**Hand-over after the visit to the contract packer**

They lift cartons by hand at the end of lines that move every few weeks. They want a movable collaborative palletizing cell: a robot arm with its gripper, controls and operator's console in one unit. We plan 150 cells a year.

**Work**
- Cartons up to 50 kg, from 400 × 300 × 200 mm, six a minute. Working radius 1,800 mm.
- One 1,200 × 1,000 mm pallet on each side, long side along the cell, with at most 1,050 mm between the two pallets. Stacks reach 2,500 mm above the floor.
- Cartons arrive behind the cell on roller track that may slope by 5° in any direction.

**Site**
- No floor anchors. The cell must not tip with a full carton at full reach.
- Their fork truck moves it: forks 140 mm wide and 50 mm thick, adjustable in spacing, 700 kg at most.
- Parked, it goes under a 2,400 mm door.
- Dusty hall, IP54. Supply is 380 V three-phase, 50 Hz, 4.8 kW, and 6 bar air by a 12 mm hose.

**Tool and safety**
- Tool face to ISO 9409-1-80-6-M8, because they own other grippers.
- People change pallets beside it. The site has area scanners, and the cell must take their signal.
- The stop must work in two channels. The arm may not sink in a power cut, and a trapped person must be freed with the drives dead.

**Money**
- Works cost €32,000 a cell. All tooling together may cost €80,000.

The designer's answer:

**What a carton at 1.8 m asks of the arm**

The sloping track means that the gripper must tilt both ways as well as turn. A four-axis palletizer keeps its tool level and can't do that, so the arm has six axes: base, shoulder, elbow, wrist pitch, wrist turn and tool roll.

With 805 mm from shoulder to elbow, 840 to the wrist and 146 more to the tool's axis, the tool stands 1,791 mm from the shoulder axis. The carton alone makes 50 × 9.81 × 1.79 = 880 N m there. The gripper and the two outer wrist joints, about 26.5 kg, add 460. The rest of the arm adds about 300. The shoulder therefore holds about 1,650 N m, and everything below it sees that moment too.

**Standing free between two pallets**

Fully loaded at full reach, the cell's weight acts about 305 mm from the column. A base that is wide enough by itself, with its tipping lines 528 mm out, would be 1,176 mm across its 120 mm foot pads. The pallets leave 1,050.

Ballast on the narrow base would work, but its tipping line lies at 388 mm. The same safety would take about 220 kg more, some 780 kg in all, and the truck lifts 700.

So the deck is 710 mm wide, and two 50 × 50 × 4 outriggers reach out behind the pallets to 800 mm on each side. The line from front foot to outrigger foot passes 528 mm from the column: 528 / 305 = 1.7 at rest. To keep about 1.5 in motion, the controller holds a loaded tool to 1.2 m/s and 1 m/s².

**A lift under the arm**

The middle of the outermost carton lies about 1,440 mm from the base axis. There the straight arm gets the wrist 1,045 mm above the shoulder. Downward, the shoulder's limit of 120° leaves about 1,015 mm. The cups hang 331 mm lower. For the 2,500 mm stack a fixed shoulder would have to stand at 2,500 + 331 − 1,045 = 1,786 mm. The cups would then stop at 1,786 − 1,015 − 331 = 440 mm, but a 200 mm carton on a 150 mm pallet ends at 350. So the arm stands on a lift of 800 mm. Lowered, the shoulder is at 1,406 mm and the cups stop 60 mm above the floor; raised, they reach 2,920 mm.

The lift carries about 250 kg with a carton, or 2.45 kN. A toothed belt could lift that, but its failure would drop the arm. I take a 32 × 10 ball screw, driven by a 750 W servo motor through a 2:1 belt: 2.4 N m × 2 × 2π / 0.01 m × 0.85 = 2.56 kN. A second brake of 8 N m sits on the screw itself, where the load makes 3.9 N m at most, so it catches the column if the belt breaks.

The column is a 150 × 150 × 10 steel tube, bent at less than 10 MPa. Two profile rails of size 30 ride on it, through four carriages at the top of a welded seat. To fit 800 mm of stroke into the cabinet, the column hangs through the deck to 45 mm above the floor. Raised, its rails still end 8 mm below the lowest carriage. Lowered, it still stands 124 mm out of the roof, so that 132 mm stay free under the top plate. A column 120 mm shorter would save 6 kg, but the plate would close to 12 mm and could crush a hand. The carriages stand 108 mm apart, so 1,650 / 0.108 = 15.3 kN is shared by two at each level. The column leans a little under this, so it rests on the ball nut through a greased acetal washer that lets the nut float 1.5 mm each way.

**Six joints from one pattern**

A planetary gear for 160:1 needs three stages and leaves little room for cables in the middle. Strain wave gears do it in one stage, with a hollow shaft. All joints share one build in three sizes: crossed-roller bearing, gear, frameless motor, brake, two encoder rings and drive board.

| Axis | Needs, N m | Lasting / peak, N m |
|---|---|---|
| Base | 160 to swing a carton at 1 m/s² | 900 / 1,200 |
| Shoulder | 1,650 | 1,340 / 2,000 |
| Elbow | 800 | 805 / 1,100 |
| Wrist pitch | 125 with a 5° tilt | 134 / 300 |
| Wrist turn | about 25 with a 5° tilt | 134 / 300 |
| Tool roll | no weight when the tool hangs down | 134 / 150 |

The lasting torque is motor × ratio × 0.8, as in 10.5 × 160 × 0.8 = 1,340; the base is set lower. The gears' repeated peaks, 2,390, 1,150 and 460 N m, lie above the drives' peaks. The shoulder's brake holds 16 × 160 = 2,560 N m. The base's bearing takes the tilting moment: 2 × 1,650 / 0.141 m = 23 kN, against 80 kN static.

**Castings, turned rings and sheet**

Housings, upper arm and forearm are six cast shapes, mostly at 150 a year. Pressure die casting would give thinner walls, but six dies would use up the €80,000. They are sand cast in A356 round one core each, with walls of 5 to 7 mm, and machined only at their seats. Links meet in a spigot with a ring of radial screws under a rubber band, so no flange sticks out.

The rings inside the joints are turned from 6061 and centre each other by spigots. Output flanges are C45, because their screws would crush aluminium. Rotor shafts are 42CrMo4 with hardened, ground journals. The caps are moulded in flame-retardant ABS, since screw wells and ribs then come free.

Deck, seat and column are S235, laser cut or sawn and welded. The seats of rails and carriages are milled after welding, because weld distortion would jam the lift. The cabinet's shell is 2 mm sheet: folded side frames, and one bent strip for front, console, roof and back.

**Holding a carton**

Two extruded bars carry 72 bellows cups of 40 mm. At 0.6 bar a cup holds about 61 N. The smallest carton covers 32 of them when centred: 1.95 kN against 490 N. Check valves close the uncovered ones. An ejector on each bar makes the vacuum from the 6 bar supply, so there is no pump.

**Power, stops and cables**

The arm runs on 48 V. Its supply can give 85 A, which with the lift moving would take 5.9 kW from the mains. The controller therefore slows the arm's moves at 60 A: 2.88 / 0.92 + 0.75 / 0.8 + 0.48 / 0.9 = 4.6 kW for arm, lift and controls. Power cores and a signal cable go through an energy chain, up the column and through the hollow joints from board to board. Air and gripper leads run outside in a conduit, which can be changed without opening a joint.

The stop button and the site's scanner act on a two-channel relay. Each channel alone takes the joints' torque off and closes their brakes. To free someone, a held button feeds the brakes from the control supply, and one chosen joint can be pushed aside. In a power cut a battery on the back of the gear plate carries the 24 V for 20 minutes. The controller takes 60 W, the screen 25, the release supply 67 and the rest about 50, so that is 200 W × 1/3 h = 67 Wh of its 100. The controller trips the safety relay as soon as the 48 V fails, because the release gets its current only when the contactors have dropped. The battery would also hold the lift's two brakes open, so the lift drive closes them itself as soon as its mains fail. I leave out joint torque sensors to save cost; at full speed the scanner therefore has to keep people out of reach.

**Building and servicing**

The base is welded and coated, then takes the lift's seat, column, screw and motor. The electrics follow, then the cabinet is lowered over the lift. Joints are built aside, joined from foot to wrist with the cable threaded through, and the arm is hoisted onto the top plate. Gripper and conduit come last.

The side panels open onto the carriages' grease nipples. Two jack screws tighten the belt from inside the cabinet. Under each joint's cap lies its drive board.

**Check against the brief**

- **50 kg:** not shown yet. At full reach the shoulder holds 1,650 N m against a lasting 1,340, though under its peak of 2,000. The elbow has no margin, and the lift 4% before the drag of carriages and wiper. The motors' heating over a cycle must be worked out with weighed parts; elbow and lift may need stronger motors.
- **1,800 mm:** met, 1,807 mm with the arm straight and the tool down.
- **Six a minute:** to be tested. A loaded quarter turn at 1.3 m takes 2.0 / 1.2 + 1.2 = 2.9 s; I estimate seven cycles. The lift makes 100 mm/s, so it should move once a layer.
- **2,500 mm stack:** met, 2,920 mm at the outermost carton.
- **5° slope:** met in reach, as wrist pitch and wrist turn have 180° each way. The wrist pitch needs 125 of its lasting 134 N m for a centred carton 400 mm high; one gripped 20 mm off centre can pass that, though it stays far under the peak; its heating belongs in the same sum.
- **Smallest carton:** 1.95 kN of suction for 490 N when centred; to be tested on their cartons.
- **1,050 mm between pallets:** met. The front feet take 750 mm and the conduit's turning loop about 940; rear bar and outriggers lie behind the pallets.
- **Standing free:** met at rest with 1.7. In motion it depends on the speed limit, which keeps about 1.5, or 1.4 when the base's brake stops the arm. A stop by the shoulder's brake, which can put 2,560 N m on the base instead of 1,650, is still to be worked out.
- **Forks:** met, with 173 mm between front foot block and belt guard, open room behind the rear fork blocks, and 115 mm under the deck.
- **700 kg:** met, about 558 kg.
- **Door:** met, 2,310 mm; the truck may lift the cell by 80 mm at most to pass it.
- **4.8 kW:** lasting load met, 0.048 × 42 / 0.92 + 0.94 + 0.53 = 3.7 kW. One-second peaks come to 4.6 kW with the arm held to 60 A. The efficiencies in that sum are assumed, so the peaks are to be tested, and so is whether the cap slows the cycle.
- **Air, tool face, scanner signal:** met, with a 12 mm inlet and six M8 on an 80 mm circle round a 50 mm pilot; the scanner plugs into an M12 socket on the rear panel.
- **IP54:** to be tested, above all at the fans and at the roof's wiper, which seals the column alone.
- **Stops, power cut:** provided for, to be tested.
- **Release:** provided for at the arm's joints with the drives dead, and for the first 20 minutes of a power cut; to be tested. After that the battery is off, and nobody can be freed that way until the mains return. This stays open: the brakes need a hand release, or the battery a reserve that the button can wake. Nor can anyone caught under the lift's top plate be freed; a means to raise the column by hand isn't in the model yet.
- **Cost:** not costed, neither the €32,000 a cell nor the €80,000 for patterns, moulds and extrusion die; both need quotes before release. Sand casting, shared joints and sheet metal serve it.

Two more weak spots remain. The 132 mm under the lowered top plate are enough for an arm but not for a head, so the controller lowers the last 170 mm at a creep, with the lift's force limited. That force, and the arm's at creep speed, must be measured before people change pallets beside it. The gripper's hoses allow only half a turn each way, but the tool roll can make a full one, so the controller must limit it. Ratings of gears, motors and bearings are to be confirmed with their suppliers.

design.py (build123d, millimetres) builds the pieces and their assembly, and ends with product, the parts list, where each made piece names the folder of its shop programs. Its other words: bodies: what moves as one, the first standing still; joins: how the copies of a body hold; joints: a tree, each at 0 in the pose drawn; stops: copies that meet at the end of a range; couples: gears, screws, belts and cables; cables: drawn only; order: each copy with the way it comes from, and how far; show: about six seconds of the product at work; yearly: how many are made in a year; spec: the ratings, loads, sizes and flows of such a product; drives: what moves each axis; tools: tool points with their payload. Part 1 of 6:

FILE: design.py
"""Collaborative palletizing cell: a six-axis arm of 50 kg payload on a lift, in a console cabinet on a steel base."""

import math
from collections import defaultdict, namedtuple
from functools import cache, partial

from build123d import *


# ---------------------------------------------------------------- Base
DECK_TOP, DECK_T, DECK_W, DECK_FRONT, DECK_REAR = 135, 20, 710, -780, 600
DECK_UNDER = DECK_TOP - DECK_T
BLOCK_W, BLOCK_H, FOOT_BLOCK_L, FORK_BLOCK_L, FORK_BLOCK_Y = 70, 35, 240, 190, 8
BLOCK_UNDER = DECK_UNDER - BLOCK_H
FRONT_FOOT = (315, -732)
BAR_W, BAR_H, BAR_WALL, BAR_L = 100, 60, 4, 1010
BAR_Y, BAR_Z = DECK_REAR + BAR_W / 2, BLOCK_UNDER + BAR_H / 2
REAR_FOOT = (460, 677)
RIGGER, RIGGER_WALL, RIGGER_L, RIGGER_END = 50, 4, 780, 800
RIGGER_Y, RIGGER_Z = DECK_REAR + BAR_WALL + RIGGER / 2, BLOCK_UNDER + BAR_H - BAR_WALL - RIGGER / 2  # it lies against the bar's front wall and roof
RIGGER_SIDE_BOLT, RIGGER_FOOT = 387, 762
RIGGER_JACKS, JACK_SCREW, JACK_NUT = (45, 470), (10, 16), (17, 8)  # the screws that press an outrigger up
BAR_END_T, BAR_END_GAP, BAR_END_SET = 10, 0.6, 4  # the plate in each mouth of the bar, its gap to the outrigger, and how far it is set back
FOOT_STEM_TOP, SMALL_STEM_TOP = 133, 110
PAD_D, PAD_T, SMALL_FOOT_D = 120, 14, 86
# Blind rivet nuts: hole, head, the head's height over the sheet, length under the sheet's face
RIVET_NUTS = {5: (7, 10, 1.3, 13), 8: (11, 12, 0, 17)}
LASHING_HOLES = [(s * 315, y) for s in (-1, 1) for y in (40, -570)]
PALLET_SENSOR, PALLET_SENSOR_PITCH = (290, 310), 70

# ---------------------------------------------------------------- Cabinet
CAB_W, CAB_FRONT, CAB_REAR, CAB_TOP, KNEE_Y, SLOPE = 430, -760, 305, 1080, -278, 22
SKIN, EDGE_R, HOOD_W, PANEL_T, PANEL_GAP = 2, 16, 380, 1.5, 3
LIP_T, LIP_LAP, LIP_W = 3, 7, 28  # the frame behind each panel
FOAM_T, FOAM_ROOM, TAPE_W = 2, RIVET_NUTS[5][2], 10  # foam gaskets of panels and caps, free and squeezed
EDGE_LEG = (CAB_W - HOOD_W) / 2 - EDGE_R
SIN_SLOPE, COS_SLOPE, TAN_SLOPE = (f(math.radians(SLOPE)) for f in (math.sin, math.cos, math.tan))
# Centres of the rounded edges, as (y, z): rear, knee and nose
EDGE_REAR = (CAB_REAR - EDGE_R, CAB_TOP - EDGE_R)
EDGE_KNEE = (KNEE_Y + EDGE_R * math.tan(math.radians(SLOPE / 2)), CAB_TOP - EDGE_R)
EDGE_NOSE = (CAB_FRONT + EDGE_R, EDGE_KNEE[1] - (EDGE_KNEE[0] - CAB_FRONT - EDGE_R) * TAN_SLOPE)
DOOR_FRONT, DOOR_REAR, DOOR_LOW, DOOR_HIGH, DOOR_KNEE = -675, 232, 170, 1001, -262
SIDE_SCREWS = [(-43, 982), (213, 751), (213, 372), (-43, 189), (-462, 189), (-656, 372), (-656, 751), (-462, 900)]
END_LOW, END_HIGH = 163, 820
END_SCREWS = [(s * 171, z) for s in (-1, 1) for z in (184, 492, 800)]
SIDE_VENT, FRONT_VENT, VENT_RINGS, VENT_PITCH, VENT_HOLE = (-272, 870), (0, 291), 6, 9.2, 6.5
FAN, FAN_T, FAN_PITCH = 120, 25, 105  # 120 mm fan
WELL_AT, WELL, WELL_DEPTH = (-405, 843), (90, 94), 40
PLATE_HOLES = [(y, z) for y in (-514, -610) for z in (760, 807)]
SCREEN, SCREEN_CUT, SCREEN_AT = (384, 228), (352, 200), 225  # places on the console are measured down from its knee
STOP_AT, BUTTONS, PANEL_HOLE = (-137, 412), [(-50 + 63 * k, 437) for k in range(4)], 22.5  # 22 mm panel devices
LAMPS = [(s * 152, -250) for s in (-1, 1)]
CONDUIT_D, CONDUIT_AT, BUSH_M = 26, (-84, 229), 40
CORD_D, LEAD_D, AIR_D = 14, 4, 8
# The trunk on the lift: the diameters of its signal cable and its two single cores, and their pitch in the energy chain
TRUNK, TRUNK_PITCH = {"signal": 6, "minus": 7, "plus": 7}, 8
RISER, RISER_TOP = (25, 1.5), 1224  # the tube that rises with the column
FITTING_D, FITTING_NUT, FITTING_R, FITTING_MOUTH, FITTING_TURN = 31, 12, 28, 20, 60  # the conduit's elbow on it: its nuts, its bend, and the way in which it points
# The energy chain and its ends. One of its two compartments lies under the riser, the other takes the trunk.
CHAIN_D, CHAIN_R, CHAIN_Z, CHAIN_END, CHAIN_WAY, CHAIN_PITCH = 28, 55, 840, (30, 84, 12), (20, 60), 74
CHAIN_Y, TRUNK_Y = CONDUIT_AT[1] + 18, CONDUIT_AT[1] + 33
FLOOR_RAIL, FLOOR_SCREWS_Y = (30, 5), (-610, -230, 170)
CORD_GLAND, SENSOR_GLANDS, AIR_UNIT = (-125, 230), [(105, 230), (135, 230)], (125, 420)  # on the rear panel
SOCKET_M, SOCKETS = 16, {use: (-135, 380 + 50 * k) for k, use in enumerate(("conveyor", "outside stop", "area scanner"))}  # on the rear panel
SIDE_EARTH, END_EARTH, HOOD_EARTH, DECK_EARTH = (-280, 500), (-125, 600), (-130, 900), (-20, -620)
GEAR_Y, GEAR_TOP, GEAR_T, GEAR_FOOT = (-740, -340), 795, 3, 40  # the plate for the electrics
STAY_W, STAY_T, STAY_Z, STAY_SCREWS_Y = 26, 12, 774, ((-385, -355), (-185, -155))
GEAR_SCREWS_Y, DIN_Z, DIN_L, EARTH_AT = (-710, -540, -370), 715, 390, (-360, 655)
# Units on the gear plate: middle (y, z), width, height, depth
UNITS = {
    "Battery unit": ((-570, 411), 170, 222, 42),  # on the plate's back; its screws lie between the units in front
    "Arm supply": ((-525, 235), 330, 128, 125),
    "Robot controller": ((-570, 410), 240, 170, 110),
    "Lift drive": ((-390, 410), 60, 170, 160),
    "IO box": ((-605, 580), 170, 110, 70),
    "Control supply": ((-430, 580), 130, 110, 70),
}

# ---------------------------------------------------------------- Lift
STROKE, OVERTRAVEL = 800, 4  # the buffers stand this far beyond each end of the stroke
COLUMN, COLUMN_WALL, COLUMN_R, COLUMN_LOW, COLUMN_CAP_T, CAP_WELD = 150, 10, 20, 45, 20, 7
TOP_D, TOP_T, ROOF_GAP = 325, 25, 132  # the gap under the lowered top plate leaves room for an arm
FOOT_Z = CAB_TOP + ROOF_GAP + TOP_T
COLUMN_HIGH = FOOT_Z - TOP_T - CAP_WELD - 1  # tube and rails end above the roof, so that they never leave the wiper
WIPER, WIPER_T, WIPER_GRIP = (236, 186), 2, 0.5
COLUMN_SCREWS = [(x, y) for x in (-48, 0, 48) for y in (-48, 0, 48) if x or y]
CABLE_BORE, PORT_X, PORT_Z, PORT_M, PORT_PCD = 50, -24, 165, 25, 8.6
CABLE_ARM_X, CABLE_ARM_W, CABLE_ARM_LOW, CABLE_ARM_T, CABLE_ARM_SCREWS_Z, CABLE_ARM_GAP = 14, 36, 156, 6, (186, 206), 8
SHELF_Z, SHELF_W, SHELF_NECK = 226, 44, 24
REAR_SLOT, REAR_SLOT_R, REAR_TIE = 80, 15, 78  # the way of cable arm and trunk through the rear bracket, and the depth of the tie over it
RAIL_W, RAIL_H, RAIL_PITCH, RAIL_HOLES, RAIL_SEAT = 28, 26, 80, 15, 2  # size 30 profile rail
RAIL_WELL, RAIL_CAP_T, SHIM_T = (14, 12), 3.3, 1
RAIL_L, RAIL_X, RAIL_SEAT_W = COLUMN_HIGH - COLUMN_LOW, COLUMN / 2 - RAIL_SEAT, RAIL_W + 0.1
RAIL_SCREWS_Z = [RAIL_L / 2 + RAIL_PITCH * (k - RAIL_HOLES // 2) for k in range(RAIL_HOLES)]
CARRIAGE, CARRIAGE_H, CARRIAGE_PITCH, CARRIAGES_Z = (60, 98), 45, 40, (902, 1010)
GREASE_Z, GREASE_RING, GREASE_WAY, NIPPLE_THREAD = -43, (4, 1.5), 3, 5.5  # the port in the back of each carriage's lower end cap
SUPPORT_T, BRACKET_T, REAR_T, SEAT_FOOT_T, HEAD_T, SEAT_FLANGE = 15, 6, 10, 12, 12, 40
SKIM, SKIM_Z, SLOT_LOW, SLOT_R, SLOT_PLAY = 1, 828, 844, 8, 0.2  # what is milled off the welded seat, and the slot that holds the carriages
PLATE_X, PLATE_W, PLATE_T, PLATE_LOW = RAIL_X + CARRIAGE_H + SHIM_T, 150, 14.5, 832  # the ground plate behind the carriages
PLATE_SCREWS = [(s * 55, PLATE_LOW + 24 + 60 * k) for s in (-1, 1) for k in range(4)]
SEAT_X, SEAT_FRONT, SEAT_REAR, SEAT_TOP = PLATE_X + SKIM - SUPPORT_T, -200, 150, 1060
GEAR_X = SEAT_X + SUPPORT_T + STAY_T
SEAT_LOW = DECK_TOP + SEAT_FOOT_T
SEAT_SCREWS, GUARD_SCREWS = ([(s * 143, y) for s in (-1, 1) for y in row] for row in ((-175, -75, 25, 125), (-125, 75)))
HEAD_SCREWS = [(s * (SEAT_X + PLATE_X) / 2, y) for s in (-1, 1) for y in (-185, -90, 120)]
COLUMN_WAY = (204, 162)
SCREW_Y, SCREW_D, SCREW_LEAD, JOURNAL_D, SCREW_END_D = -135, 32, 10, 20, 17
NUT_D, NUT_L, NUT_FLANGE, NUT_FLANGE_T, NUT_PCD, NUT_Z = 50, 80, 80, 12, 65, 170
NUT_BRACKET, NUT_BRACKET_T = (170, 110), 25
SLIP_WASHER_T, SLIP_WASHER_HOLE = 2.5, 6.4  # the greased washer on which the nut floats
SHOULDER_SHANK, SHOULDER_THREAD, SHOULDER_HEAD, SHOULDER_KEY = (6, 15), (5, 9.5), (10, 4.5), 3  # the nut's screws, ISO 7379
NUT_BRACKET_Z = NUT_Z + NUT_FLANGE_T - SKIM
BUFFER_X, BUFFER_D = 62, 40
END_UNIT_D, END_UNIT_FLANGE, END_UNIT_PCD, END_UNIT_LOW, END_UNIT_T, END_UNIT_WELL = 57, 68, 70, 104, 22, (11, 10)  # FK20
BELT_Z, BELT_W, PULLEY_H, BELT_PITCH, MOTOR_TEETH, SCREW_TEETH = 44, 20, 26, 5, 24, 48
PULLEY_SET_SCREW, PULLEY_SET_Z = (4, 6), BELT_Z + PULLEY_H / 2  # in a tooth gap of the motor's pulley
SCREW_BRAKE_D, SCREW_BRAKE_PCD, SCREW_BRAKE_Z, SCREW_BRAKE_TOP = 100, 88, BELT_Z + PULLEY_H, 92
MOTOR_Y, MOTOR_SQUARE, MOTOR_L, MOTOR_PILOT, MOTOR_PCD, MOTOR_SHAFT = SCREW_Y - 158.9, 80, 170, 70, 90, 19
MOTOR_Z, MOTOR_PLATE, MOTOR_PLATE_T, MOTOR_WELL = BELT_Z + 35, (180, 100), 5, 108
HANGER_X, HANGERS_Y, BELT_TRAVEL = 79, (-28, 10), (-2, 10)  # the motor slides so far to tighten the belt, and to free it
JACK_BLOCK, JACK_Z = (20, 12, 24), 154
GUARD_W, GUARD_Y, GUARD_LOW, GUARD_LIP = 230, (-365, 90), 34, 38
# Lower limit, home and upper limit, as (x, z): a limit switch sees the nut bracket's edge 1 mm beyond the stroke, 3 mm before the buffer does
SWITCH_POINTS = [(-54, NUT_BRACKET_Z - 1), (54, NUT_BRACKET_Z + 12), (-54, NUT_BRACKET_Z + NUT_BRACKET_T + STROKE + 1)]

# ---------------------------------------------------------------- Arm
ARM_TURN, TOOL_TURN = -8, 5
UPPER_ARM, FOREARM, FOREARM_INSET = 805, 840, 100
FOOT_D, FOOT_T, FOOT_PCD, FOOT_H, FOOT_PILOT = 280, 16, 250, 65, 150
FOOT_DOWEL_HOLE, FOOT_SLOT_L = 8.05, 10  # one dowel stands in a hole, the other in a slot that points at it
FOOT_CLAMP, FOOT_CLAMP_AT = (42, 32, 19), (139, 135)  # the grey block on the foot, and its radius and angle
SEAM = 1  # between a housing's face and the mouth of the next link
PLAY, SLIP, TIGHT = 0.1, 0.04, 0.02  # on the diameter: the play of a big pilot and of a bonded seat, and the grip of a bearing's seat
STRETCH = 0.02  # a rubber band is moulded this share under its seat
CAP_WALL, CAP_DRAFT, BOARD_T = 2.5, 1, 1.6
RIB_ANGLES, RIB_W, RIB_T, RIB_DRAFT, RIB_PLAY, RIB_TIP = (35, 95), 8, 1.3, 0.55, 0.5, 6


class Sizes:
    def __init__(self, **sizes):
        vars(self).update(sizes)


# Rotor, brake and drive of the big and the small joints
BIG = Sizes(
    tag="big", turns=7, flange=8, bearing=(45, 58, 7), ring=49.5, seal=(45, 55, 4), hub=72, bore=24, nose=40, step=48.5, collar=57, rotor=50, tail=37, groove=2.5,
    tube=(22, 3), tail_bearing=(20, 27, 4), brake=(92, 20), disc=72, brake_r=41, drive=(114, 136), sink=68, slot=20,
    post_r=62.5, post_m=4, post_af=7, screw=30, board_hole=29, terminal=(9, 6), phases=4.4)
SMALL = Sizes(
    tag="small", turns=5, flange=6, bearing=(30, 42, 7), ring=34, seal=(30, 37, 4), hub=48, bore=19, nose=28, step=33, collar=41, rotor=36, tail=26, groove=1.4,
    tube=(17, 2.5), tail_bearing=(15, 21, 4), brake=(68, 16), disc=52, brake_r=30, drive=(70, 86), sink=70, slot=12,
    post_r=39, post_m=3, post_af=5.5, screw=25, board_hole=25, terminal=(7, 5), phases=2.6)
SPIGOT, REGISTER, SEAT_STEP = 2, 0.02, 0.3  # height and play of the spigots that centre a gear's rings on each other; how far a housing's bore stands in behind the seat
SHIELD_T, SHIELD_STEP, SPRING_GAP, HEAT_PAD_T, SNAP_T = 10, 1.5, 1, 0.5, 1.5
OUTPUT_RING, MOTOR_RING, HEAD_RADII, HEAD_GAP = 45, (49, 65), (18.4, 28.8), 1.4  # nonius rings, the radii at which they are read, and from ring to board
LEAD_TURN, BRAKE_LEAD_TURN, BRAKE_LEAD_Z, BRAKE_LEAD_HOLE, BRAKE_LEAD_SLOT = 120, 255, 10, 8, 4
GROOVE_W, GROOVE_DEPTH = 1.4, 0.75  # of an O-ring's groove, in cords: it is squeezed by a quarter, and fills three quarters


def joint_size(**sizes):
    """A joint along its axis: z = 0 is the housing's face, the output lies below it and the cap above."""
    j = Sizes(**sizes)
    m = j.motor
    j.teeth_end = j.teeth_z + j.teeth_w
    j.flange_z = j.teeth_end + SPIGOT
    j.land_z = j.flange_z + m.flange
    j.seal_z = j.land_z - m.bearing[2] - SPRING_GAP - 2 - m.seal[2]
    j.stack_z = j.land_z + m.turns + 1
    j.shield_z = j.stack_z + j.stack + m.turns + 3
    j.brake_z = j.shield_z + SHIELD_T
    j.board_z = j.brake_z + m.brake[1] + 10
    j.rings_z = j.board_z - HEAD_GAP
    j.boss_z = j.board_z + BOARD_T + j.cap_post
    j.lip = j.d - 2 * j.band_t
    j.throat = j.socket - 2 * j.ledge
    j.rim_z = j.length - j.crown[1] - FOAM_T - j.d / 2 * math.tan(math.radians(j.slant))
    return j


# Housing, cap and band; from the second line on, output bearing, gear, motor and their screws
# cup is the flexspline's boss: diameter, bore, thickness, bolt circle; cup_dowel: diameter, length, circle.
# register is the diameter of the spigots in the gear; gear_seal and out_seal are the O-rings between its rings and under the output flange, as bore and cord.
LARGE = joint_size(
    tag="L", motor=BIG, d=204, wall=7, length=224, crown=(31, 16), slant=26, dimple=50, band=18, band_t=2.5, reach=134, blend=12,
    socket=184, ledge=11, dowel=5, radial=(6, 16), count=24, seat=190, land_t=19, land_id=164, ring_count=24, ring_pcd=176, ring_screw=(6, 110),
    race_id=40, race_d=141, race_w=24, out_pcd=112, out_screw=(10, 25), gear=58, ratio=160, pitch_d=147.3, teeth_z=69, teeth_w=25, cup_z=20, cup=(93, 46, 6, 68), cup_screw=(14, 25),
    cup_dowel=(8, 16, 78), register=158, gear_seal=(162, 1.5), out_seal=(128, 1.5), casing=160, stator=140, air_gap=104, stack=35, cap_post=15, low_rib=111)
MEDIUM = joint_size(
    tag="M", motor=BIG, d=182, wall=6, length=203, crown=(22, 13), slant=26, dimple=50, band=18, band_t=2.5, reach=112, blend=2.5,
    socket=164, ledge=11, dowel=5, radial=(6, 16), count=18, seat=170, land_t=18, land_id=142, ring_count=16, ring_pcd=157, ring_screw=(6, 90),
    race_id=32, race_d=123, race_w=22, out_pcd=96, out_screw=(8, 25), gear=45, ratio=160, pitch_d=114.3, teeth_z=57, teeth_w=19, cup_z=19, cup=(72, 36, 5, 54), cup_screw=(12, 20),
    cup_dowel=(6, 14, 62), register=136, gear_seal=(140, 1.5), out_seal=(110, 1.5), casing=136, stator=115, air_gap=84, stack=30, cap_post=15, low_rib=131)
WRIST_SIZES = dict(
    tag="S", motor=SMALL, d=120, wall=5, crown=(15, 13), slant=20, dimple=31, band=12, band_t=2, reach=83, blend=10,
    socket=106, ledge=9, dowel=3, radial=(4, 12), count=12, seat=110, land_t=14, land_id=90, ring_count=16, ring_pcd=100, ring_screw=(4, 70),
    race_id=24, race_d=80, race_w=18, out_pcd=62, out_screw=(5, 16), gear=32, ratio=120, pitch_d=81.3, teeth_z=44, teeth_w=14, cup_z=16, cup=(54, 26, 4, 40), cup_screw=(8, 16),
    cup_dowel=(4, 10, 46), register=88, gear_seal=(90, 1), out_seal=(71, 1), casing=86, stator=70, air_gap=48, stack=20, low_rib=145)
WRIST = joint_size(length=161, cap_post=10, **WRIST_SIZES)
LONG_WRIST = joint_size(length=196, cap_post=45, **WRIST_SIZES)
# From each housing's face to the axis of its branch
SHOULDER_BRANCH, ELBOW_BRANCH, PITCH_BRANCH, WRIST_BRANCH = 104, 97, 112, 62
BRANCH_TAPER = 6

UPPER_L = UPPER_ARM - LARGE.reach - MEDIUM.reach - 2 * SEAM
UPPER_D, UPPER_WALL = 146, 7
FOREARM_L = FOREARM - WRIST.reach - SEAM
FOREARM_WALL, FOREARM_END_BORE = 6, 84
# The forearm's bend, outside and inside: the inner and the outer point and the half height of each section that steers it
BEND = [(81, 91, 81, -91, 91), (66, 91, 10, -91, 91), (60, 100, -60, -40, 76), (60, 140, -60, 80, 60), (60, 250, -60, 250, 60)]
BEND_ROOM = [(70, 71, 70, -71, 71), (54, 84, 26, -93, 92), (53, 100, -53, -35, 67), (54, 140, -54, 80, 54), (54, 250, -54, 250, 54)]
STRAP_W, STRAP_T, UPPER_STRAPS, UPPER_STRAP_TURN, FOREARM_STRAPS, FOREARM_STRAP_TURNS = 14, 2, (100, 445), 118, (270, 690), (50, 25)
SADDLE, SADDLE_Z, SADDLE_TURN, SADDLE_T = (60, 42), 29, 186, 5
STEM_STRAP_Z, STEM_STRAP_TURN = 85, 195

# ---------------------------------------------------------------- Gripper
TOOL_Z, TOOL_D, TOOL_LAND, TOOL_PCD, TOOL_PILOT, TOOL_PILOT_DEPTH = -26, 100, 6, 80, 50, 6  # ISO 9409-1-80-6-M8
STEM_L, STEM_D, STEM_HEAD, STEM_HEAD_T, STEM_FOOT, STEM_FOOT_T, STEM_PCD = 135, 32, 98, 8, 62, 12, 46
STEM_SLOT_W, STEM_SLOT_L = 8.05, 10  # the pilot centres the stem, and the dowel stands in a slot that points at it
GRIP_PLATE, GRIP_T, GRIP_SCREWS_Y = (260, 150), 10, 55
BEAM_W, BEAM_H, BEAM_L, BEAM_X = 140, 46, 540, 90
BEAM_SKIN, BEAM_FLOOR, WEB_T = 3, 6, 9
CUP_D, CUP_H, CUP_PITCH, CUP_ROWS, NIPPLE_H = 40, 38, 45, 12, 14
CUPS = [(CUP_PITCH * i, CUP_PITCH * (k - (CUP_ROWS - 1) / 2)) for i in (-1, 0, 1) for k in range(CUP_ROWS)]
WEBS = (-CUP_PITCH / 2, CUP_PITCH / 2)
END_T, END_SCREWS_Z, END_CHANNEL = 14, 15, (126, 12, 8)
END_GASKET_T, END_GASKET_ROOM = 1, 0.8  # free and squeezed
O_RING, O_RING_ROOM = (14, 2), 1.6
TIE, TIE_Y, SENSOR_PITCH = (260, 30), 255, 20
EJECTOR, EJECTOR_Y, EJECTOR_PITCH, EJECTOR_PORT = (60, 110, 26), 150, 80, 12

# ---------------------------------------------------------------- Holes and threads
G18, G14 = 9.728, 13.157  # G1/8 and G1/4 pipe threads
PITCH = {3: 0.5, 4: 0.7, 5: 0.8, 6: 1, 8: 1.25, 10: 1.5, 12: 1.75, 14: 2, 20: 2.5, G18: 0.907, G14: 1.337}
TAP_DRILL = {3: 2.5, 4: 3.3, 5: 4.2, 6: 5, 8: 6.8, 10: 8.5, 12: 10.2, 14: 12, 20: 17.5, G18: 8.8, G14: 11.8}
CLEAR = {3: 3.4, 4: 4.5, 5: 5.5, 6: 6.6, 8: 9, 10: 11, 12: 13.5, 14: 15.5, 20: 22}
HEAD = {3: 5.5, 4: 7, 5: 8.5, 6: 10, 8: 13, 10: 16, 12: 18, 14: 21}
SUNK = 0.3  # a countersunk head lies this far under the face
POINT = 0.3  # a drill's point, in diameters
X, Y, Z = Vector(1, 0, 0), Vector(0, 1, 0), Vector(0, 0, 1)
FLOOR = (Align.CENTER, Align.CENTER, Align.MIN)
CEILING = (Align.CENTER, Align.CENTER, Align.MAX)

# depth is that of the full diameter; thread is the tapped length; sink is a countersink's diameter; well is a counterbore (d, depth)
Drilled = namedtuple("Drilled", "at along d depth through tap thread sink well ream pitch", defaults=(True, 0, 0, 0, None, False, 0))


def plain(at, along, d, depth):
    return Drilled(Vector(at), along, d, depth)


def clearance(at, along, m, depth, head=None):
    sink = round(2.24 * m + 2 * SUNK, 2) if head == "sunk" else 0
    return Drilled(Vector(at), along, CLEAR[m], depth, sink=sink, well=(HEAD[m] + 1, m + 0.5) if head == "well" else None)


def counterbored(at, along, m, depth, well):
    return Drilled(Vector(at), along, CLEAR[m], depth, well=well)


def tapped(at, along, m, thread, through=False, fine=0):
    pitch = fine or PITCH[m]
    return Drilled(Vector(at), along, m - fine if fine else TAP_DRILL[m], thread + (0 if through else 2 * pitch), through, m, thread, pitch=pitch)


def reamed(at, along, d, depth, through=False):
    return Drilled(Vector(at), along, d, depth, through, ream=True)


def moved(holes, plane):
    """Holes that are given in a plane's own coordinates."""
    return [h._replace(at=plane.from_local_coords(h.at), along=plane.from_local_coords(h.along) - plane.origin) for h in holes]


def polar(r, angle, z=0):
    return Vector(r * math.cos(math.radians(angle)), r * math.sin(math.radians(angle)), z)


def circle(d, count, z=0, start=0):
    return [polar(d / 2, start + 360 * k / count, z) for k in range(count)]


def square(w, h=None):
    return [(s * w / 2, t * (h or w) / 2) for s in (-1, 1) for t in (-1, 1)]


def chamfered(points):
    """A closed outline of (u, v) or (u, v, chamfer) as plain corners."""
    corners = []
    for before, here, after in zip(points[-1:] + points[:-1], points, points[1:] + points[:1]):
        if not any(here[2:]):
            corners.append(tuple(here[:2]))
            continue
        for other in (before, after):
            share = here[2] / math.dist(here[:2], other[:2])
            corners.append(tuple(a + (b - a) * share for a, b in zip(here[:2], other[:2])))
    return corners


def section(points, plane=Plane.XZ):
    """The face inside an outline; on the default plane, a half section (r, z) to revolve about Z."""
    return Face(Wire.make_polygon([plane.from_local_coords(p) for p in chamfered(points)]))


def annulus(inner, outer, low, high, chamfer=0.5):
    return [(inner / 2, low, chamfer), (outer / 2, low, chamfer), (outer / 2, high, chamfer), (inner / 2, high, chamfer)]


def groove_depth(seal):
    return GROOVE_DEPTH * seal[1]


def face_groove(seal, z, way):
    """The corners of an O-ring's groove in the face at z, from the inside outward; way is 1 where the metal lies above the face, and -1 below."""
    inner, outer, floor = seal[0] / 2, seal[0] / 2 + GROOVE_W * seal[1], z + way * groove_depth(seal)
    return [(inner, z), (inner, floor), (outer, floor), (outer, z)]


@cache
def cutter(d, depth, through, tap, thread, sink, well):
    end, lead = depth + 0.8 * through, -0.8
    if sink:
        side = [(sink / 2 - lead, lead), (d / 2, (sink - d) / 2), (d / 2, end)]
    elif well:
        side = [(well[0] / 2, lead), (well[0] / 2, well[1]), (d / 2, well[1]), (d / 2, end)]
    elif tap:
        side = [(tap / 2, lead), (tap / 2, end)] if through else [(tap / 2, lead), (tap / 2, thread), (d / 2, thread), (d / 2, end)]
    else:
        side = [(d / 2, lead), (d / 2, end)]
    return Solid.revolve(section([(0, lead), *side, (0, end + (0 if through else POINT * d))]), 360, Axis.Z)


def drill(holes):
    """Cuts the holes into the part being built."""
    add([cutter(*h[2:9]).moved(Plane(h.at, z_dir=h.along).location) for h in holes], mode=Mode.SUBTRACT)


def threads(holes):
    return [{"male": False, "d": h.tap, "pitch": h.pitch, "from": h.at, "to": h.at + h.along * h.thread} for h in holes if h.tap]


def stud(m, low, high, fine=0):
    return [{"male": True, "d": m, "pitch": fine or PITCH[m], "from": [0, 0, high], "to": [0, 0, low]}]


def turned(profile, holes=()):
    with BuildPart() as piece:
        revolve(section(profile), Axis.Z)
        if holes:
            drill(holes)
    return piece.part


def plate(outline, thickness, holes=()):
    with BuildPart() as piece:
        extrude(outline, thickness, dir=Z)
        if holes:
            drill(holes)
    return piece.part


# A flange along the edge a to b of a sheet that lies to its left: inside radius, straight leg, and 1 to fold up or -1 down
Fold = namedtuple("Fold", "a b radius leg way")


def fold_section(thickness, radius, leg, way=1):
    """A right-angled bend and its leg, across the edge of a sheet that lies from 0 to its thickness."""
    centre = thickness + radius if way > 0 else -radius
    outer, diagonal = radius + thickness, math.sqrt(0.5)
    with BuildSketch() as bend:
        with BuildLine():
            for r in (radius, outer):
                ThreePointArc((0, centre - way * r), (r * diagonal, centre - way * r * diagonal), (r, centre))
            Line((0, 0), (0, thickness))
            Polyline((radius, centre), (radius, centre + way * leg), (outer, centre + way * leg), (outer, centre))
        make_face()
    return bend.face()


def folded(outline, thickness, folds):
    with BuildPart() as sheet:
        extrude(outline, thickness, dir=Z)
        for fold in folds:
            run = Vector(fold.b) - Vector(fold.a)
            across = Plane(fold.a, x_dir=run.cross(Z), z_dir=-run)
            extrude(fold_section(thickness, *fold[2:]).moved(across.location), run.length, dir=run.normalized())
    return sheet.part


def bent_section(middle, thickness, radius):
    """The section of a bent strip, from the corners of its middle surface."""
    points = [Vector(p) for p in middle]
    ways = [(b - a).normalized() for a, b in zip(points, points[1:])]
    mitres = [Z.cross(a + b) / (1 + a.dot(b)) for a, b in zip(ways[:1] + ways, ways + ways[-1:])]
    with BuildSketch() as strip:
        with BuildLine():
            for side in (1, -1):
                radii = [radius + thickness * (side * a.cross(b).Z < 0) for a, b in zip(ways, ways[1:])]
                FilletPolyline(*(p + m * side * thickness / 2 for p, m in zip(points, mitres)), radius=radii)
            for k in (0, -1):
                Line(points[k] - mitres[k] * thickness / 2, points[k] + mitres[k] * thickness / 2)
        make_face()
    return strip.face()


def bent_strip(middle, thickness, radius, plane, width, windows=(), holes=()):
    """A strip bent in the plane. A window is a face that lies on one of its flat parts."""
    with BuildPart() as strip:
        extrude(bent_section(middle, thickness, radius).moved(plane.location), width / 2, both=True)
        for window in windows:
            extrude(window, thickness + 1, both=True, mode=Mode.SUBTRACT)
        if holes:
            drill(holes)
    return strip.part


def rounded(w, h, r, at=(0, 0), plane=Plane.XY):
    """A rectangle with round corners, as a face."""
    with BuildSketch() as shape:
        with Locations(at):
            RectangleRounded(w, h, r)
    return shape.face().moved(plane.location)


def disc(d, at=(0, 0), plane=Plane.XY):
    return Face(Wire.make_circle(d / 2, Plane(plane.from_local_coords(at), plane.x_dir, plane.z_dir)))


def pierced(outline, *windows):
    with BuildSketch() as shape:
        add(outline)
        add(list(windows), mode=Mode.SUBTRACT)
    return shape.face()


def box_tube(w, h, wall, r, length, holes=()):
    """Box section along Z, from 0."""
    return plate(pierced(rounded(w, h, r), rounded(w - 2 * wall, h - 2 * wall, r - wall)), length, holes)


# ================================================================ Arm: foot, housings, links and caps
# Each link meets the next in a socket: a pilot, a ledge with a dowel, and a ring of radial screws under a rubber band.

def radial_angles(j):
    return [360 * (k + 0.5) / j.count for k in range(j.count)]


def radial_z(j):
    return -SEAM - j.band / 2


def dowel_at(j):
    return Vector(j.socket / 2 - j.ledge / 2, 0, -j.band)


def socket_holes(j):
    screws = [clearance(polar(j.lip / 2, a, radial_z(j)), -polar(1, a), j.radial[0], (j.lip - j.socket) / 2, "sunk") for a in radial_angles(j)]
    return [*screws, reamed(dowel_at(j), -Z, j.dowel, j.dowel + 1)]


def spigot_holes(j):
    m, length = j.radial
    thread = length - (j.lip - j.socket) / 2 + 2 * PITCH[m]
    return [*(tapped(polar(j.socket / 2, a, radial_z(j)), -polar(1, a), m, thread) for a in radial_angles(j)), reamed(dowel_at(j), Z, j.dowel + 0.05, j.dowel + 1)]


def socket_wall(j):
    """From the ledge over the mouth to the band's shoulder."""
    return [(j.socket / 2, -j.band), (j.socket / 2, -SEAM, 0.8), (j.lip / 2, -SEAM), (j.lip / 2, -SEAM - j.band)]


def socket_cut(j, plane):
    """All that is machined away at a socket."""
    outline = [(0, -j.band), *socket_wall(j), (j.d / 2 + 4, -SEAM - j.band), (j.d / 2 + 4, 80), (0, 80)]
    return Solid.revolve(section(outline), 360, Axis.Z).moved(plane.location)


def spigot_d(j):
    return j.socket - PLAY


def spigot_cut(j, plane):
    """All that is machined away at a spigot."""
    r = spigot_d(j) / 2
    outline = [(0, -j.band), (r, -j.band, 0.8), (r, 0), (j.d / 2 + 4, 0), (j.d / 2 + 4, -90), (0, -90)]
    return Solid.revolve(section(outline), 360, Axis.Z).moved(plane.location)


def foot_profile():
    j, low = LARGE, -FOOT_H
    return [(FOOT_PILOT / 2, low, 0.8), (FOOT_D / 2, low, 1), (FOOT_D / 2, low + FOOT_T, 2), (FOOT_PCD / 2 - 12, low + FOOT_T), (j.d / 2, -SEAM - j.band - 5),
            (j.d / 2, -SEAM - j.band), *socket_wall(j)[::-1], (FOOT_PILOT / 2, -j.band, 0.8)]


FOOT_BOLTS = circle(FOOT_PCD, 8, start=22.5)
FOOT_DOWELS = circle(FOOT_PCD, 2, start=90)
FOOT_SLOT = Plane(FOOT_DOWELS[0] - Z * FOOT_H, x_dir=Y, z_dir=-Z)
FOOT_CLAMP_SCREWS = [(-11, s * 10) for s in (-1, 1)]


def foot_holes():
    top = Z * (FOOT_T - FOOT_H)
    return [*(clearance(p + top, -Z, 12, FOOT_T) for p in FOOT_BOLTS), reamed(FOOT_DOWELS[1] + top, -Z, FOOT_DOWEL_HOLE, FOOT_T, True),
            *(tapped(polar(*FOOT_CLAMP_AT) + Vector(p).rotate(Axis.Z, FOOT_CLAMP_AT[1]) + top, -Z, 4, 9) for p in FOOT_CLAMP_SCREWS)]


def make_arm_foot():
    with BuildPart() as foot:
        revolve(section(foot_profile()), Axis.Z)
        with BuildSketch(FOOT_SLOT):
            SlotOverall(FOOT_SLOT_L, FOOT_DOWEL_HOLE)
        extrude(amount=-FOOT_T, mode=Mode.SUBTRACT)
        drill(foot_holes() + socket_holes(LARGE))
    return foot.part


def make_foot_clamp():
    """It takes a customer's own lead or hose up to the arm."""
    length, w, high = FOOT_CLAMP
    with BuildPart() as clamp:
        extrude(rounded(length, w, 3), high)
        drill([plain((10, 0, high), -Z, 10, high), *(counterbored((*p, high), -Z, 4, high, screw_well(4)) for p in FOOT_CLAMP_SCREWS)])
    return clamp.part


def branch_plane(j, branch):
    """The socket at the end of a housing's branch."""
    return Plane((j.reach + SEAM, 0, branch), x_dir=Z, z_dir=X)


def rim_plane(j, lift=0):
    """The slanted face on which the cap sits; it is highest over the branch."""
    return Plane((0, 0, j.rim_z), x_dir=Vector(1, 0, math.tan(math.radians(j.slant))), z_dir=Vector(-math.tan(math.radians(j.slant)), 0, 1)).offset(lift)


def about_branch(outline, branch):
    """A solid of revolution about the branch, from (r, x); its seam lies underneath."""
    return Solid.revolve(section([(x, branch - r) for r, x in outline]), 360, Axis((0, 0, branch), X))


@cache
def housing_body(j, branch, stock=0):
    r, lip = j.d / 2, j.reach - j.band
    with BuildPart() as body:
        with Locations((0, 0, -2 * j.blend - stock)):
            Cylinder(r, j.length + 3 * j.blend + 10, align=FLOOR, rotation=(0, 0, 180))
        add(about_branch([(0, 0), (r - BRANCH_TAPER, 0), (r, lip), (r, j.reach + stock), (0, j.reach + stock)], branch))
        fillet(body.edges().filter_by(GeomType.BSPLINE), j.blend)
        split(bisect_by=Plane.XY.offset(-stock), keep=Keep.TOP)
    return body.part


def seat_depth(j):
    return j.race_w + 2


@cache
def housing_room(j, branch, stock=0):
    """The inside: the gear's seat, the land behind it, the motor's room, and the branch, which the seat's wall crosses."""
    r, seat, land_top, ledge_x = j.d / 2 - j.wall, j.seat / 2 - stock, j.land_z + j.land_t, j.reach + SEAM - j.band
    bore = [(seat, seat_depth(j)), (seat - SEAT_STEP, seat_depth(j))] * (stock == 0) + [(seat - SEAT_STEP * (stock == 0), j.land_z - stock, stock)]
    barrel = [(0, -50), (seat, -50), *bore, (j.land_id / 2, j.land_z - stock), (j.land_id / 2, land_top, 2), (r, land_top + 4, 3), (r, j.length + 40), (0, j.length + 40)]
    way = [(0, 0), (r - BRANCH_TAPER, 0), (r - BRANCH_TAPER / 2, ledge_x - 30), (j.throat / 2, ledge_x - 12), (j.throat / 2, j.reach + 50), (0, j.reach + 50)]
    with BuildPart() as room:
        add(about_branch(way, branch))
        revolve(section([(0, -10), (j.d / 2 - 0.5, -10), (j.d / 2 - 0.5, land_top + 6), (0, land_top + 6)]).rotate(Axis.Z, 180), Axis.Z, mode=Mode.SUBTRACT)
        revolve(section(barrel).rotate(Axis.Z, 180), Axis.Z)
    return room.part


def ring_points(j, z):
    return circle(j.ring_pcd, j.ring_count, z, 180 / j.ring_count)


def ring_head_z(j):
    """The heads of the ring screws lie sunk in the output bearing's outer race."""
    return SEAM + j.ring_screw[0] + 0.5


def ring_hole(j, at):
    """Where the rim is lowest, the hole comes out under the cap."""
    m, length = j.ring_screw
    thread, to_rim = length - (j.land_z - ring_head_z(j)) + 2 * PITCH[m], j.rim_z + at.X * math.tan(math.radians(j.slant)) - j.land_z
    return tapped(at, Z, m, math.ceil(to_rim + m / 2), True) if to_rim < j.land_t else tapped(at, Z, m, thread)


def housing_holes(j, branch, saddle=False):
    holes = [ring_hole(j, p) for p in ring_points(j, j.land_z)] + moved(socket_holes(j), branch_plane(j, branch))
    return holes + saddle * [tapped(polar(j.d / 2, SADDLE_TURN, SADDLE_Z), -polar(1, SADDLE_TURN), 5, j.wall + 1, True)]


def housing(j, branch, saddle=False):
    with BuildPart() as tee:
        add(housing_body(j, branch))
        split(bisect_by=rim_plane(j), keep=Keep.BOTTOM)
        add(housing_room(j, branch), mode=Mode.SUBTRACT)
        add(socket_cut(j, branch_plane(j, branch)), mode=Mode.SUBTRACT)
        revolve(section([(j.seat / 2 - 1, 0), (j.seat / 2 + 0.8, 0), (j.seat / 2 - 1, 1.8)]).rotate(Axis.Z, 180), Axis.Z, mode=Mode.SUBTRACT)
        drill(housing_holes(j, branch, saddle))
    return tee.part


def make_base_housing():
    return housing(LARGE, SHOULDER_BRANCH, saddle=True)


def make_shoulder_housing():
    return housing(LARGE, SHOULDER_BRANCH)


def make_elbow_housing():
    return housing(MEDIUM, ELBOW_BRANCH)


def make_pitch_housing():
    return housing(LONG_WRIST, PITCH_BRANCH)


def make_wrist_housing():
    return housing(WRIST, WRIST_BRANCH)


def cap_dome(j, wall=0):
    """The cap's outside, or the room in it, before the slanted rim is cut."""
    (across, high), draft = j.crown, math.tan(math.radians(CAP_DRAFT))
    low = j.rim_z - j.d / 2 * math.tan(math.radians(j.slant)) - 10
    r_low, top, waist = j.d / 2 + 0.4 - wall, j.length - wall, j.length - high
    r = r_low - (waist - low) * draft
    with BuildPart() as dome:
        with BuildSketch(Plane.XZ):
            with BuildLine():
                Polyline((r - across + wall, top), (j.dimple + 2, top), (j.dimple, top - 1.5), (0, top - 1.5), (0, low), (r_low, low), (r, waist))
                Bezier((r, waist), (r, top), (r - across + wall, top), weights=[1, math.sqrt(0.5), 1])
            make_face()
        revolve(axis=Axis.Z)
    return dome.part


def post_points(j, z):
    return circle(2 * j.motor.post_r, 3, z, 60)


def cap_bosses(j):
    """The three screw wells: their metal inside the cap, and their holes."""
    m, floor = j.motor.post_m, j.boss_z + CAP_WALL
    well, top = HEAD[m] / 2 + 0.6, j.length + 1
    flare = (top - floor) * math.tan(math.radians(1))
    boss = section([(0, j.boss_z), (well + 2, j.boss_z), (well + 2 + flare, j.length - 1.8), (0, j.length - 1.8)])
    hole = section([(0, j.boss_z - 1), (CLEAR[m] / 2, j.boss_z - 1), (CLEAR[m] / 2, floor), (well, floor), (well + flare, top), (0, top)])
    return [[Solid.revolve(face, 360, Axis.Z).moved(Location(p)) for p in post_points(j, 0)] for face in (boss, hole)]


def cap_ribs(j):
    """Their tips reach into the housing's bore, so that a knock on the cap doesn't load the posts."""
    r, bore, slope, ribs = j.d / 2, j.d / 2 - j.wall - RIB_PLAY, math.tan(math.radians(j.slant)), []
    for angle in (s * a for a in (*RIB_ANGLES, j.low_rib) for s in (1, -1)):
        rim = [j.rim_z + polar(radius, angle).X * slope for radius in (bore, r)]
        low, heel = rim[0] - RIB_TIP, max(rim) + FOAM_T + 1
        half, flare = RIB_T / 2, (j.length - low) * math.tan(math.radians(RIB_DRAFT))
        with BuildPart() as rib:
            extrude(section([(bore - RIB_W, low), (bore - 0.2, low, 1.5), (bore, heel), (r, heel), (r, j.length), (bore - RIB_W - flare, j.length)]), 2, both=True)
            extrude(section([(-half, low), (half, low), (half + flare, j.length), (-half - flare, j.length)], Plane.YZ), r, dir=X, mode=Mode.INTERSECT)
            add(cap_dome(j, 1).rotate(Axis.Z, 180), mode=Mode.INTERSECT)
        ribs.append(rib.part.rotate(Axis.Z, angle))
    return ribs


def cap(j):
    (bosses, holes), ribs = cap_bosses(j), cap_ribs(j)
    with BuildPart() as cover:
        add(cap_dome(j))
        add(cap_dome(j, CAP_WALL), mode=Mode.SUBTRACT)
        add(bosses)
        add(holes, mode=Mode.SUBTRACT)
        split(bisect_by=rim_plane(j, FOAM_ROOM), keep=Keep.TOP)
        add(ribs)
    return cover.part


def gasket_outline(j):
    stretch = 1 / math.cos(math.radians(j.slant))
    with BuildSketch() as ring:
        for r, mode in ((j.d / 2 - 0.3, Mode.ADD), (j.d / 2 - j.wall + 0.3, Mode.SUBTRACT)):
            Ellipse(r * stretch, r, mode=mode)
    return ring.sketch


def cap_gasket(j):
    return plate(gasket_outline(j), FOAM_T)


def band_profile(j):
    """It is stretched into the groove between two links, which holds it both ways."""
    low, high, bore = -SEAM - j.band, -SEAM, math.floor(j.lip * (1 - STRETCH))
    return [(bore / 2, low), (j.d / 2 + 0.5, low, 0.8), (j.d / 2 + 0.5, high, 0.8), (bore / 2, high)]


def band(j):
    return turned(band_profile(j))


UPPER_TOP = Plane((0, 0, UPPER_L), x_dir=X, z_dir=-Z)


def upper_arm_body(stock=0):
    r, low, high = UPPER_D / 2, -LARGE.band - stock, UPPER_L + MEDIUM.band + stock
    foot, head = LARGE.d / 2 - 2, MEDIUM.d / 2 - 3
    with BuildPart() as body:
        with BuildSketch(Plane.XZ):
            with BuildLine():
                Polyline((head, UPPER_L - 12), (head, high), (0, high), (0, low), (foot, low), (foot, 4))
                Bezier((foot, 4), (r + 4, 14), (r, 30), (r, 70))
                Line((r, 70), (r, UPPER_L - 60))
                Bezier((r, UPPER_L - 60), (r, UPPER_L - 30), (r + 3, UPPER_L - 20), (head, UPPER_L - 12))
            make_face()
        revolve(axis=Axis.Z)
    return body.part


def upper_arm_room():
    r, low, high = UPPER_D / 2 - UPPER_WALL, LARGE.socket / 2 - 17, MEDIUM.socket / 2 - 17
    return turned([(0, -70), (low, -70), (low, 2), (r + 2, 22), (r, 50), (r, UPPER_L - 40), (high, UPPER_L - 20), (high, UPPER_L + 70), (0, UPPER_L + 70)])


def upper_arm_holes():
    return spigot_holes(LARGE) + moved(spigot_holes(MEDIUM), UPPER_TOP)


def make_upper_arm():
    with BuildPart() as link:
        add(upper_arm_body())
        add(upper_arm_room(), mode=Mode.SUBTRACT)
        add([spigot_cut(LARGE, Plane.XY), spigot_cut(MEDIUM, UPPER_TOP)], mode=Mode.SUBTRACT)
        drill(upper_arm_holes())
    return link.part


FOREARM_ELBOW = Plane((FOREARM_INSET, 0, 0), x_dir=-Y, z_dir=X)
FOREARM_WRIST = Plane((0, FOREARM_L, 0), x_dir=-X, z_dir=-Y)


def bend_solid(rows):
    """A bend of elliptical sections, in four quarters, that flows from its first row to its last."""
    quarters, corners = [], [(1, 0), (1, 1), (0, 1), (-1, 1), (-1, 0), (-1, -1), (0, -1), (1, -1), (1, 0)]
    for k in range(0, 8, 2):
        net = []
        for x0, y0, x1, y1, high in rows:
            middle, across = Vector(x0 + x1, y0 + y1) / 2, Vector(x1 - x0, y1 - y0) / 2
            net.append([middle + across * (u - v) * math.sqrt(0.5) + Z * high * (u + v) * math.sqrt(0.5) for u, v in corners[k:k + 3]])
        quarters.append(Face.make_bezier_surface(net, [[1, math.sqrt(0.5), 1]] * len(rows)))
    rims = [[edge for face in quarters for edge in face.edges().sort_by(axis)[-1:]] for axis in (Axis.X, Axis.Y)]
    return Solid(Shell([*quarters, *(Face(Wire(rim)) for rim in rims)])).fix()


def forearm_body(stock=0):
    with BuildPart() as body:
        add(bend_solid(BEND))
        extrude(body.faces().sort_by(Axis.X)[-1], FOREARM_INSET - SEAM + stock - BEND[0][0], dir=X)
        extrude(body.faces().sort_by(Axis.Y)[-1], FOREARM_L + WRIST.band + stock - BEND[-1][1], dir=Y)
    return body.part


def forearm_room():
    start, r, end = BEND_ROOM[-1][1], WRIST.d / 2 - FOREARM_WALL, FOREARM_END_BORE / 2
    with BuildPart() as room:
        add(bend_solid(BEND_ROOM))
        extrude(room.faces().sort_by(Axis.X)[-1], 90, dir=X)
        revolve(section([(0, start), (r, start), (r, FOREARM_L - 50), (end, FOREARM_L - 12), (end, FOREARM_L + 80), (0, FOREARM_L + 80)], Plane.XY).rotate(Axis.Y, 45), Axis.Y)
    return room.part


def forearm_holes():
    return moved(socket_holes(MEDIUM), FOREARM_ELBOW) + moved(spigot_holes(WRIST), FOREARM_WRIST)


def make_forearm():
    with BuildPart() as link:
        add(forearm_body())
        add(forearm_room(), mode=Mode.SUBTRACT)
        add([socket_cut(MEDIUM, FOREARM_ELBOW), spigot_cut(WRIST, FOREARM_WRIST)], mode=Mode.SUBTRACT)
        drill(forearm_holes())
    return link.part


def make_conduit_saddle():
    """The black pad on the first housing, on which the conduit's free loop rubs when the base turns."""
    r = LARGE.d / 2
    with BuildPart() as saddle:
        Cylinder(r + SADDLE_T, SADDLE[1])
        with BuildSketch(Plane.YZ):
            RectangleRounded(*SADDLE, 3)
        extrude(amount=r + SADDLE_T + 1, mode=Mode.INTERSECT)
        with BuildSketch(Plane.YZ.offset(r)):
            Circle(13)
        extrude(amount=SADDLE_T + 2)
        Cylinder(r, SADDLE[1], mode=Mode.SUBTRACT)
        drill([clearance((r + SADDLE_T + 2, 0, 0), -X, 5, SADDLE_T + 2)])
    return saddle.part


def strap_eye(d):
    return d / 2 + STRAP_T + CONDUIT_D / 2 + 1


def conduit_strap(d):
    with BuildPart() as strap:
        with BuildSketch():
            for grow, mode in ((STRAP_T, Mode.ADD), (0, Mode.SUBTRACT)):
                Circle(d / 2 + grow + 0.05, mode=mode)
                with Locations((strap_eye(d), 0)):
                    Circle(CONDUIT_D / 2 + 1.5 * grow + 0.3, mode=mode)
        extrude(amount=STRAP_W / 2, both=True)
    return strap.part


# ================================================================ Inside a joint

# The output bearing, the gear case, the circular spline and the motor casing centre each other by spigots; one ring of screws draws them onto the housing's land.
# An O-ring between spigot and screws seals each of the three faces, and a fourth the output flange; their grooves are in the bought rings.

def stack_r(j):
    """The rings behind the output bearing stand clear of the housing."""
    return j.seat / 2 - 0.75

def register_r(j):
    return (j.register - REGISTER) / 2


def gear_case_profile(j):
    return annulus(j.register, 2 * stack_r(j), j.race_w, j.teeth_z + SPIGOT)


def gear_case_holes(j):
    return [clearance(p, Z, j.ring_screw[0], j.teeth_z + SPIGOT - j.race_w) for p in ring_points(j, j.race_w)]


def gear_case(j):
    return turned(gear_case_profile(j), gear_case_holes(j))


def casing_profile(j):
    """The front bearing slides in it, against a wave spring."""
    m = j.motor
    floor, lip, bearing, iron = j.land_z - m.bearing[2] - SPRING_GAP, j.seal_z + m.seal[2], (m.bearing[1] + REGISTER) / 2, (j.stator + SLIP) / 2
    return [(m.seal[1] / 2, j.seal_z, 0.5), (m.hub / 2, j.seal_z, 0.5), (m.hub / 2, j.teeth_end), (register_r(j), j.teeth_end, 0.5), (register_r(j), j.flange_z),
            (stack_r(j), j.flange_z, 0.5), (stack_r(j), j.land_z, 0.8), (j.casing / 2, j.land_z), (j.casing / 2, j.shield_z, 0.5), (iron, j.shield_z, 0.8), (iron, j.stack_z),
            (j.stator / 2 - 1.5, j.stack_z), (j.stator / 2 - 1.5, j.land_z), (bearing, j.land_z, 0.5), (bearing, floor), (m.seal[1] / 2 - 1.5, floor), (m.seal[1] / 2 - 1.5, lip), (m.seal[1] / 2, lip)]


def shield_points(j, z):
    return circle((j.casing + j.stator) / 2, 3, z, 60)


def casing_holes(j):
    m = j.motor
    return [*(clearance(p, Z, j.ring_screw[0], m.flange) for p in ring_points(j, j.flange_z)), *(tapped(p, -Z, m.post_m, 10) for p in shield_points(j, j.shield_z))]


def motor_casing(j):
    return turned(casing_profile(j), casing_holes(j))


SHIELD_RIM = SHIELD_T - SHIELD_STEP


def shield_profile(j):
    """It locates the rotor both ways: the rear bearing lies between its shoulder and the brake. Its X is the way in which the motor's leads leave."""
    m = j.motor
    shoulder, seat, spigot, step = SHIELD_T - m.bearing[2], (m.bearing[1] + REGISTER) / 2, (j.stator - REGISTER) / 2, (m.drive[0] - SLIP) / 2
    return [(m.bearing[1] / 2 - 2, -SPIGOT, 0.5), (spigot, -SPIGOT, 0.5), (spigot, 0), (j.casing / 2, 0, 0.5), (j.casing / 2, SHIELD_RIM, 0.5), (step, SHIELD_RIM), (step, SHIELD_T, 0.4),
            (seat, SHIELD_T, 0.4), (seat, shoulder), (m.bearing[1] / 2 - 2, shoulder)]


def brake_points(m, z):
    return circle(2 * m.brake_r, 3, z, 60)


def drive_points(m, z):
    return circle(2 * m.post_r, 3, z, 30)


def screw_well(m):
    return HEAD[m] + 0.5, m + 0.5


def shield_holes(j):
    m = j.motor
    return [*(counterbored(p, -Z, m.post_m, SHIELD_RIM, screw_well(m.post_m)) for p in shield_points(j, SHIELD_RIM)),
            *(tapped(p, -Z, m.post_m, SHIELD_RIM + SPIGOT * (m.post_r < j.stator / 2), True) for p in drive_points(m, SHIELD_RIM)),
            *(tapped(p, -Z, m.post_m, SHIELD_T + SPIGOT, True) for p in brake_points(m, SHIELD_T))]


def lead_slot_r(j):
    """The centre of the round end of the open slot in which the motor's leads lie."""
    return j.air_gap / 2 + 1 + j.motor.slot / 2


def end_shield(j):
    with BuildPart() as shield:
        revolve(section(shield_profile(j)), Axis.Z)
        with BuildSketch(Plane.XY.offset(-SPIGOT)):
            SlotCenterPoint((j.casing / 2, 0), (lead_slot_r(j), 0), j.motor.slot)
        extrude(amount=SHIELD_T + SPIGOT, mode=Mode.SUBTRACT)
        drill(shield_holes(j))
    return shield.part


def drive_top(m):
    return m.brake[1] + 10 - HEAT_PAD_T


def drive_profile(m):
    """It stands round the brake, carries the drive board, and leads the bridge's heat down into motor casing and housing."""
    (bore, d), top = m.drive, drive_top(m)
    inside = [(m.sink / 2, top, 0.5), (m.sink / 2, top - 6), (bore / 2, top - 6)] if m.sink < bore else [(bore / 2, top, 0.5)]
    return [(bore / 2, -SHIELD_STEP, 0.4), (d / 2, -SHIELD_STEP, 0.5), (d / 2, top, 0.5), *inside]


def drive_head_z(m):
    return m.screw - SHIELD_STEP - (SHIELD_RIM - 1)


def board_points(m, z):
    """Every second one takes a post of the cap."""
    return circle(2 * m.post_r, 6, z)


def drive_holes(m):
    top = drive_top(m)
    return [*(counterbored(p, -Z, m.post_m, top + SHIELD_STEP, (screw_well(m.post_m)[0], top - drive_head_z(m))) for p in drive_points(m, top)),
            *(tapped(p, -Z, m.post_m, 10) for p in board_points(m, top))]


def brake_lead_hole(m):
    return plain(polar(m.drive[1] / 2, BRAKE_LEAD_TURN, BRAKE_LEAD_Z), -polar(1, BRAKE_LEAD_TURN), BRAKE_LEAD_HOLE, (m.drive[1] - m.drive[0]) / 2 + 0.5)


def brake_slot_depth():
    return SHIELD_STEP + BRAKE_LEAD_Z - BRAKE_LEAD_HOLE / 4


def drive_casing(m):
    """A slot opens the hole of the brake's lead to the lower edge, so that the casing is lowered over brake and lead."""
    with BuildPart() as casing:
        revolve(section(drive_profile(m)), Axis.Z)
        with Locations(Location((0, 0, -SHIELD_STEP), (0, 0, BRAKE_LEAD_TURN))):
            Box(m.drive[1], BRAKE_LEAD_SLOT, brake_slot_depth(), align=(Align.MIN, Align.CENTER, Align.MIN), mode=Mode.SUBTRACT)
        drill([*drive_holes(m), brake_lead_hole(m)])
    return casing.part


def heat_pad_outline(m):
    return pierced(disc(m.drive[1] - 1), disc(m.sink + 1), *(disc(CLEAR[m.post_m], p) for p in board_points(m, 0)))


def heat_pad(m):
    """Insulating, heat-conducting silicone sheet between drive board and casing."""
    return plate(heat_pad_outline(m), HEAT_PAD_T)


FLAT = 1  # depth of the flats that drive the wave generator and the brake disc


def cam_span(j):
    """Where the hub of the wave generator begins and ends."""
    return j.teeth_z - 4, j.seal_z - 1


def shaft_levels(j):
    """The shaft's nose, where the brake's seat begins and ends, and the shaft's tail."""
    return cam_span(j)[0] - 4, j.brake_z + 4, j.rings_z - 8, j.rings_z - 3.5


def ground(d):
    return d + TIGHT / 2  # k5


def tail_socket(m):
    return m.tail_bearing[1] - TIGHT / 2  # M6


def shaft_profile(j, grind=0):
    m = j.motor
    front, brake_from, brake_to, tail = shaft_levels(j)
    nose, journal, shoulder, rear = ground(m.nose) / 2 + grind, ground(m.bearing[0]) / 2 + grind, cam_span(j)[1], j.brake_z - m.bearing[2]
    disc_seat, magnets, end = ((d - SLIP) / 2 for d in (m.nose, m.rotor, m.tail))
    socket, floor = tail_socket(m) / 2 - grind, tail - m.tail_bearing[2]
    return [(m.bore / 2, front), (nose, front, 0.5 + grind), (nose, shoulder), (journal, shoulder, 0.4 + grind), (journal, j.land_z), (m.step / 2, j.land_z), (m.step / 2, j.stack_z - 4),
            (m.collar / 2, j.stack_z - 4, 0.5), (m.collar / 2, j.stack_z), (magnets, j.stack_z), (magnets, j.shield_z - 5), (m.step / 2, j.shield_z - 3), (m.step / 2, rear),
            (journal, rear), (journal, brake_from, 0.4 + grind), (disc_seat, brake_from), (disc_seat, brake_to, 0.3), (end, brake_to), (end, tail, 0.4),
            (socket, tail, 0.4 + grind), (socket, floor), (m.bore / 2, floor)]


def shaft_grooves(j):
    """For the retaining rings before the wave generator and behind the rear bearing, as (shaft diameter, low, high); diameters of DIN 471."""
    m, cam = j.motor, cam_span(j)[0]
    return [(m.nose, cam - SNAP_T - 0.1, cam), (m.bearing[0], j.brake_z, j.brake_z + SNAP_T + 0.1)]


def shaft_flats(j):
    front, brake_from, brake_to, _ = shaft_levels(j)
    return [(front - 1, cam_span(j)[1] - 0.5), (brake_from + 0.2, brake_to + 1)]


def rotor_shaft(j):
    m = j.motor
    with BuildPart() as shaft:
        revolve(section(shaft_profile(j)), Axis.Z)
        for d, low, high in shaft_grooves(j):
            revolve(section(annulus(d - m.groove, d + 1, low, high, 0)), Axis.Z, mode=Mode.SUBTRACT)
        for low, high in shaft_flats(j):
            with Locations((m.nose / 2 - FLAT, 0, low)):
                Box(5, m.nose, high - low, align=(Align.MIN, Align.CENTER, Align.MIN), mode=Mode.SUBTRACT)
    return shaft.part


FLANGE_HUB, RING_HUB, OUT_COUNT, CUP_COUNT = 6, 6, 12, 8


def tube_floor(j):
    return -j.band / 2


def tube_bore(m):
    return m.tube[0] - 2 * m.tube[1]


def flange_profile(j):
    m, r, hub = j.motor, spigot_d(j) / 2, (j.race_id - SLIP) / 2
    dish, seat, bore = (j.out_pcd - HEAD[j.out_screw[0]]) / 2 - 3, m.tail_bearing[0] / 2, tube_bore(m) / 2
    return [(dish, -j.band, 0.5), (r, -j.band, 0.8), (r, 0, 0.5), (hub, 0), (hub, FLANGE_HUB, 0.5), (seat, FLANGE_HUB, 0.5), (seat, tube_floor(j)),
            (bore, tube_floor(j)), (bore, tube_floor(j) - 3, 1.5), (dish, tube_floor(j) - 3)]


def out_points(j, z):
    return circle(j.out_pcd, OUT_COUNT, z)


def flange_holes(j):
    return [clearance(p, Z, j.out_screw[0], j.band, "well") for p in out_points(j, -j.band)]


def output_flange(j):
    return turned(flange_profile(j), flange_holes(j) + spigot_holes(j))
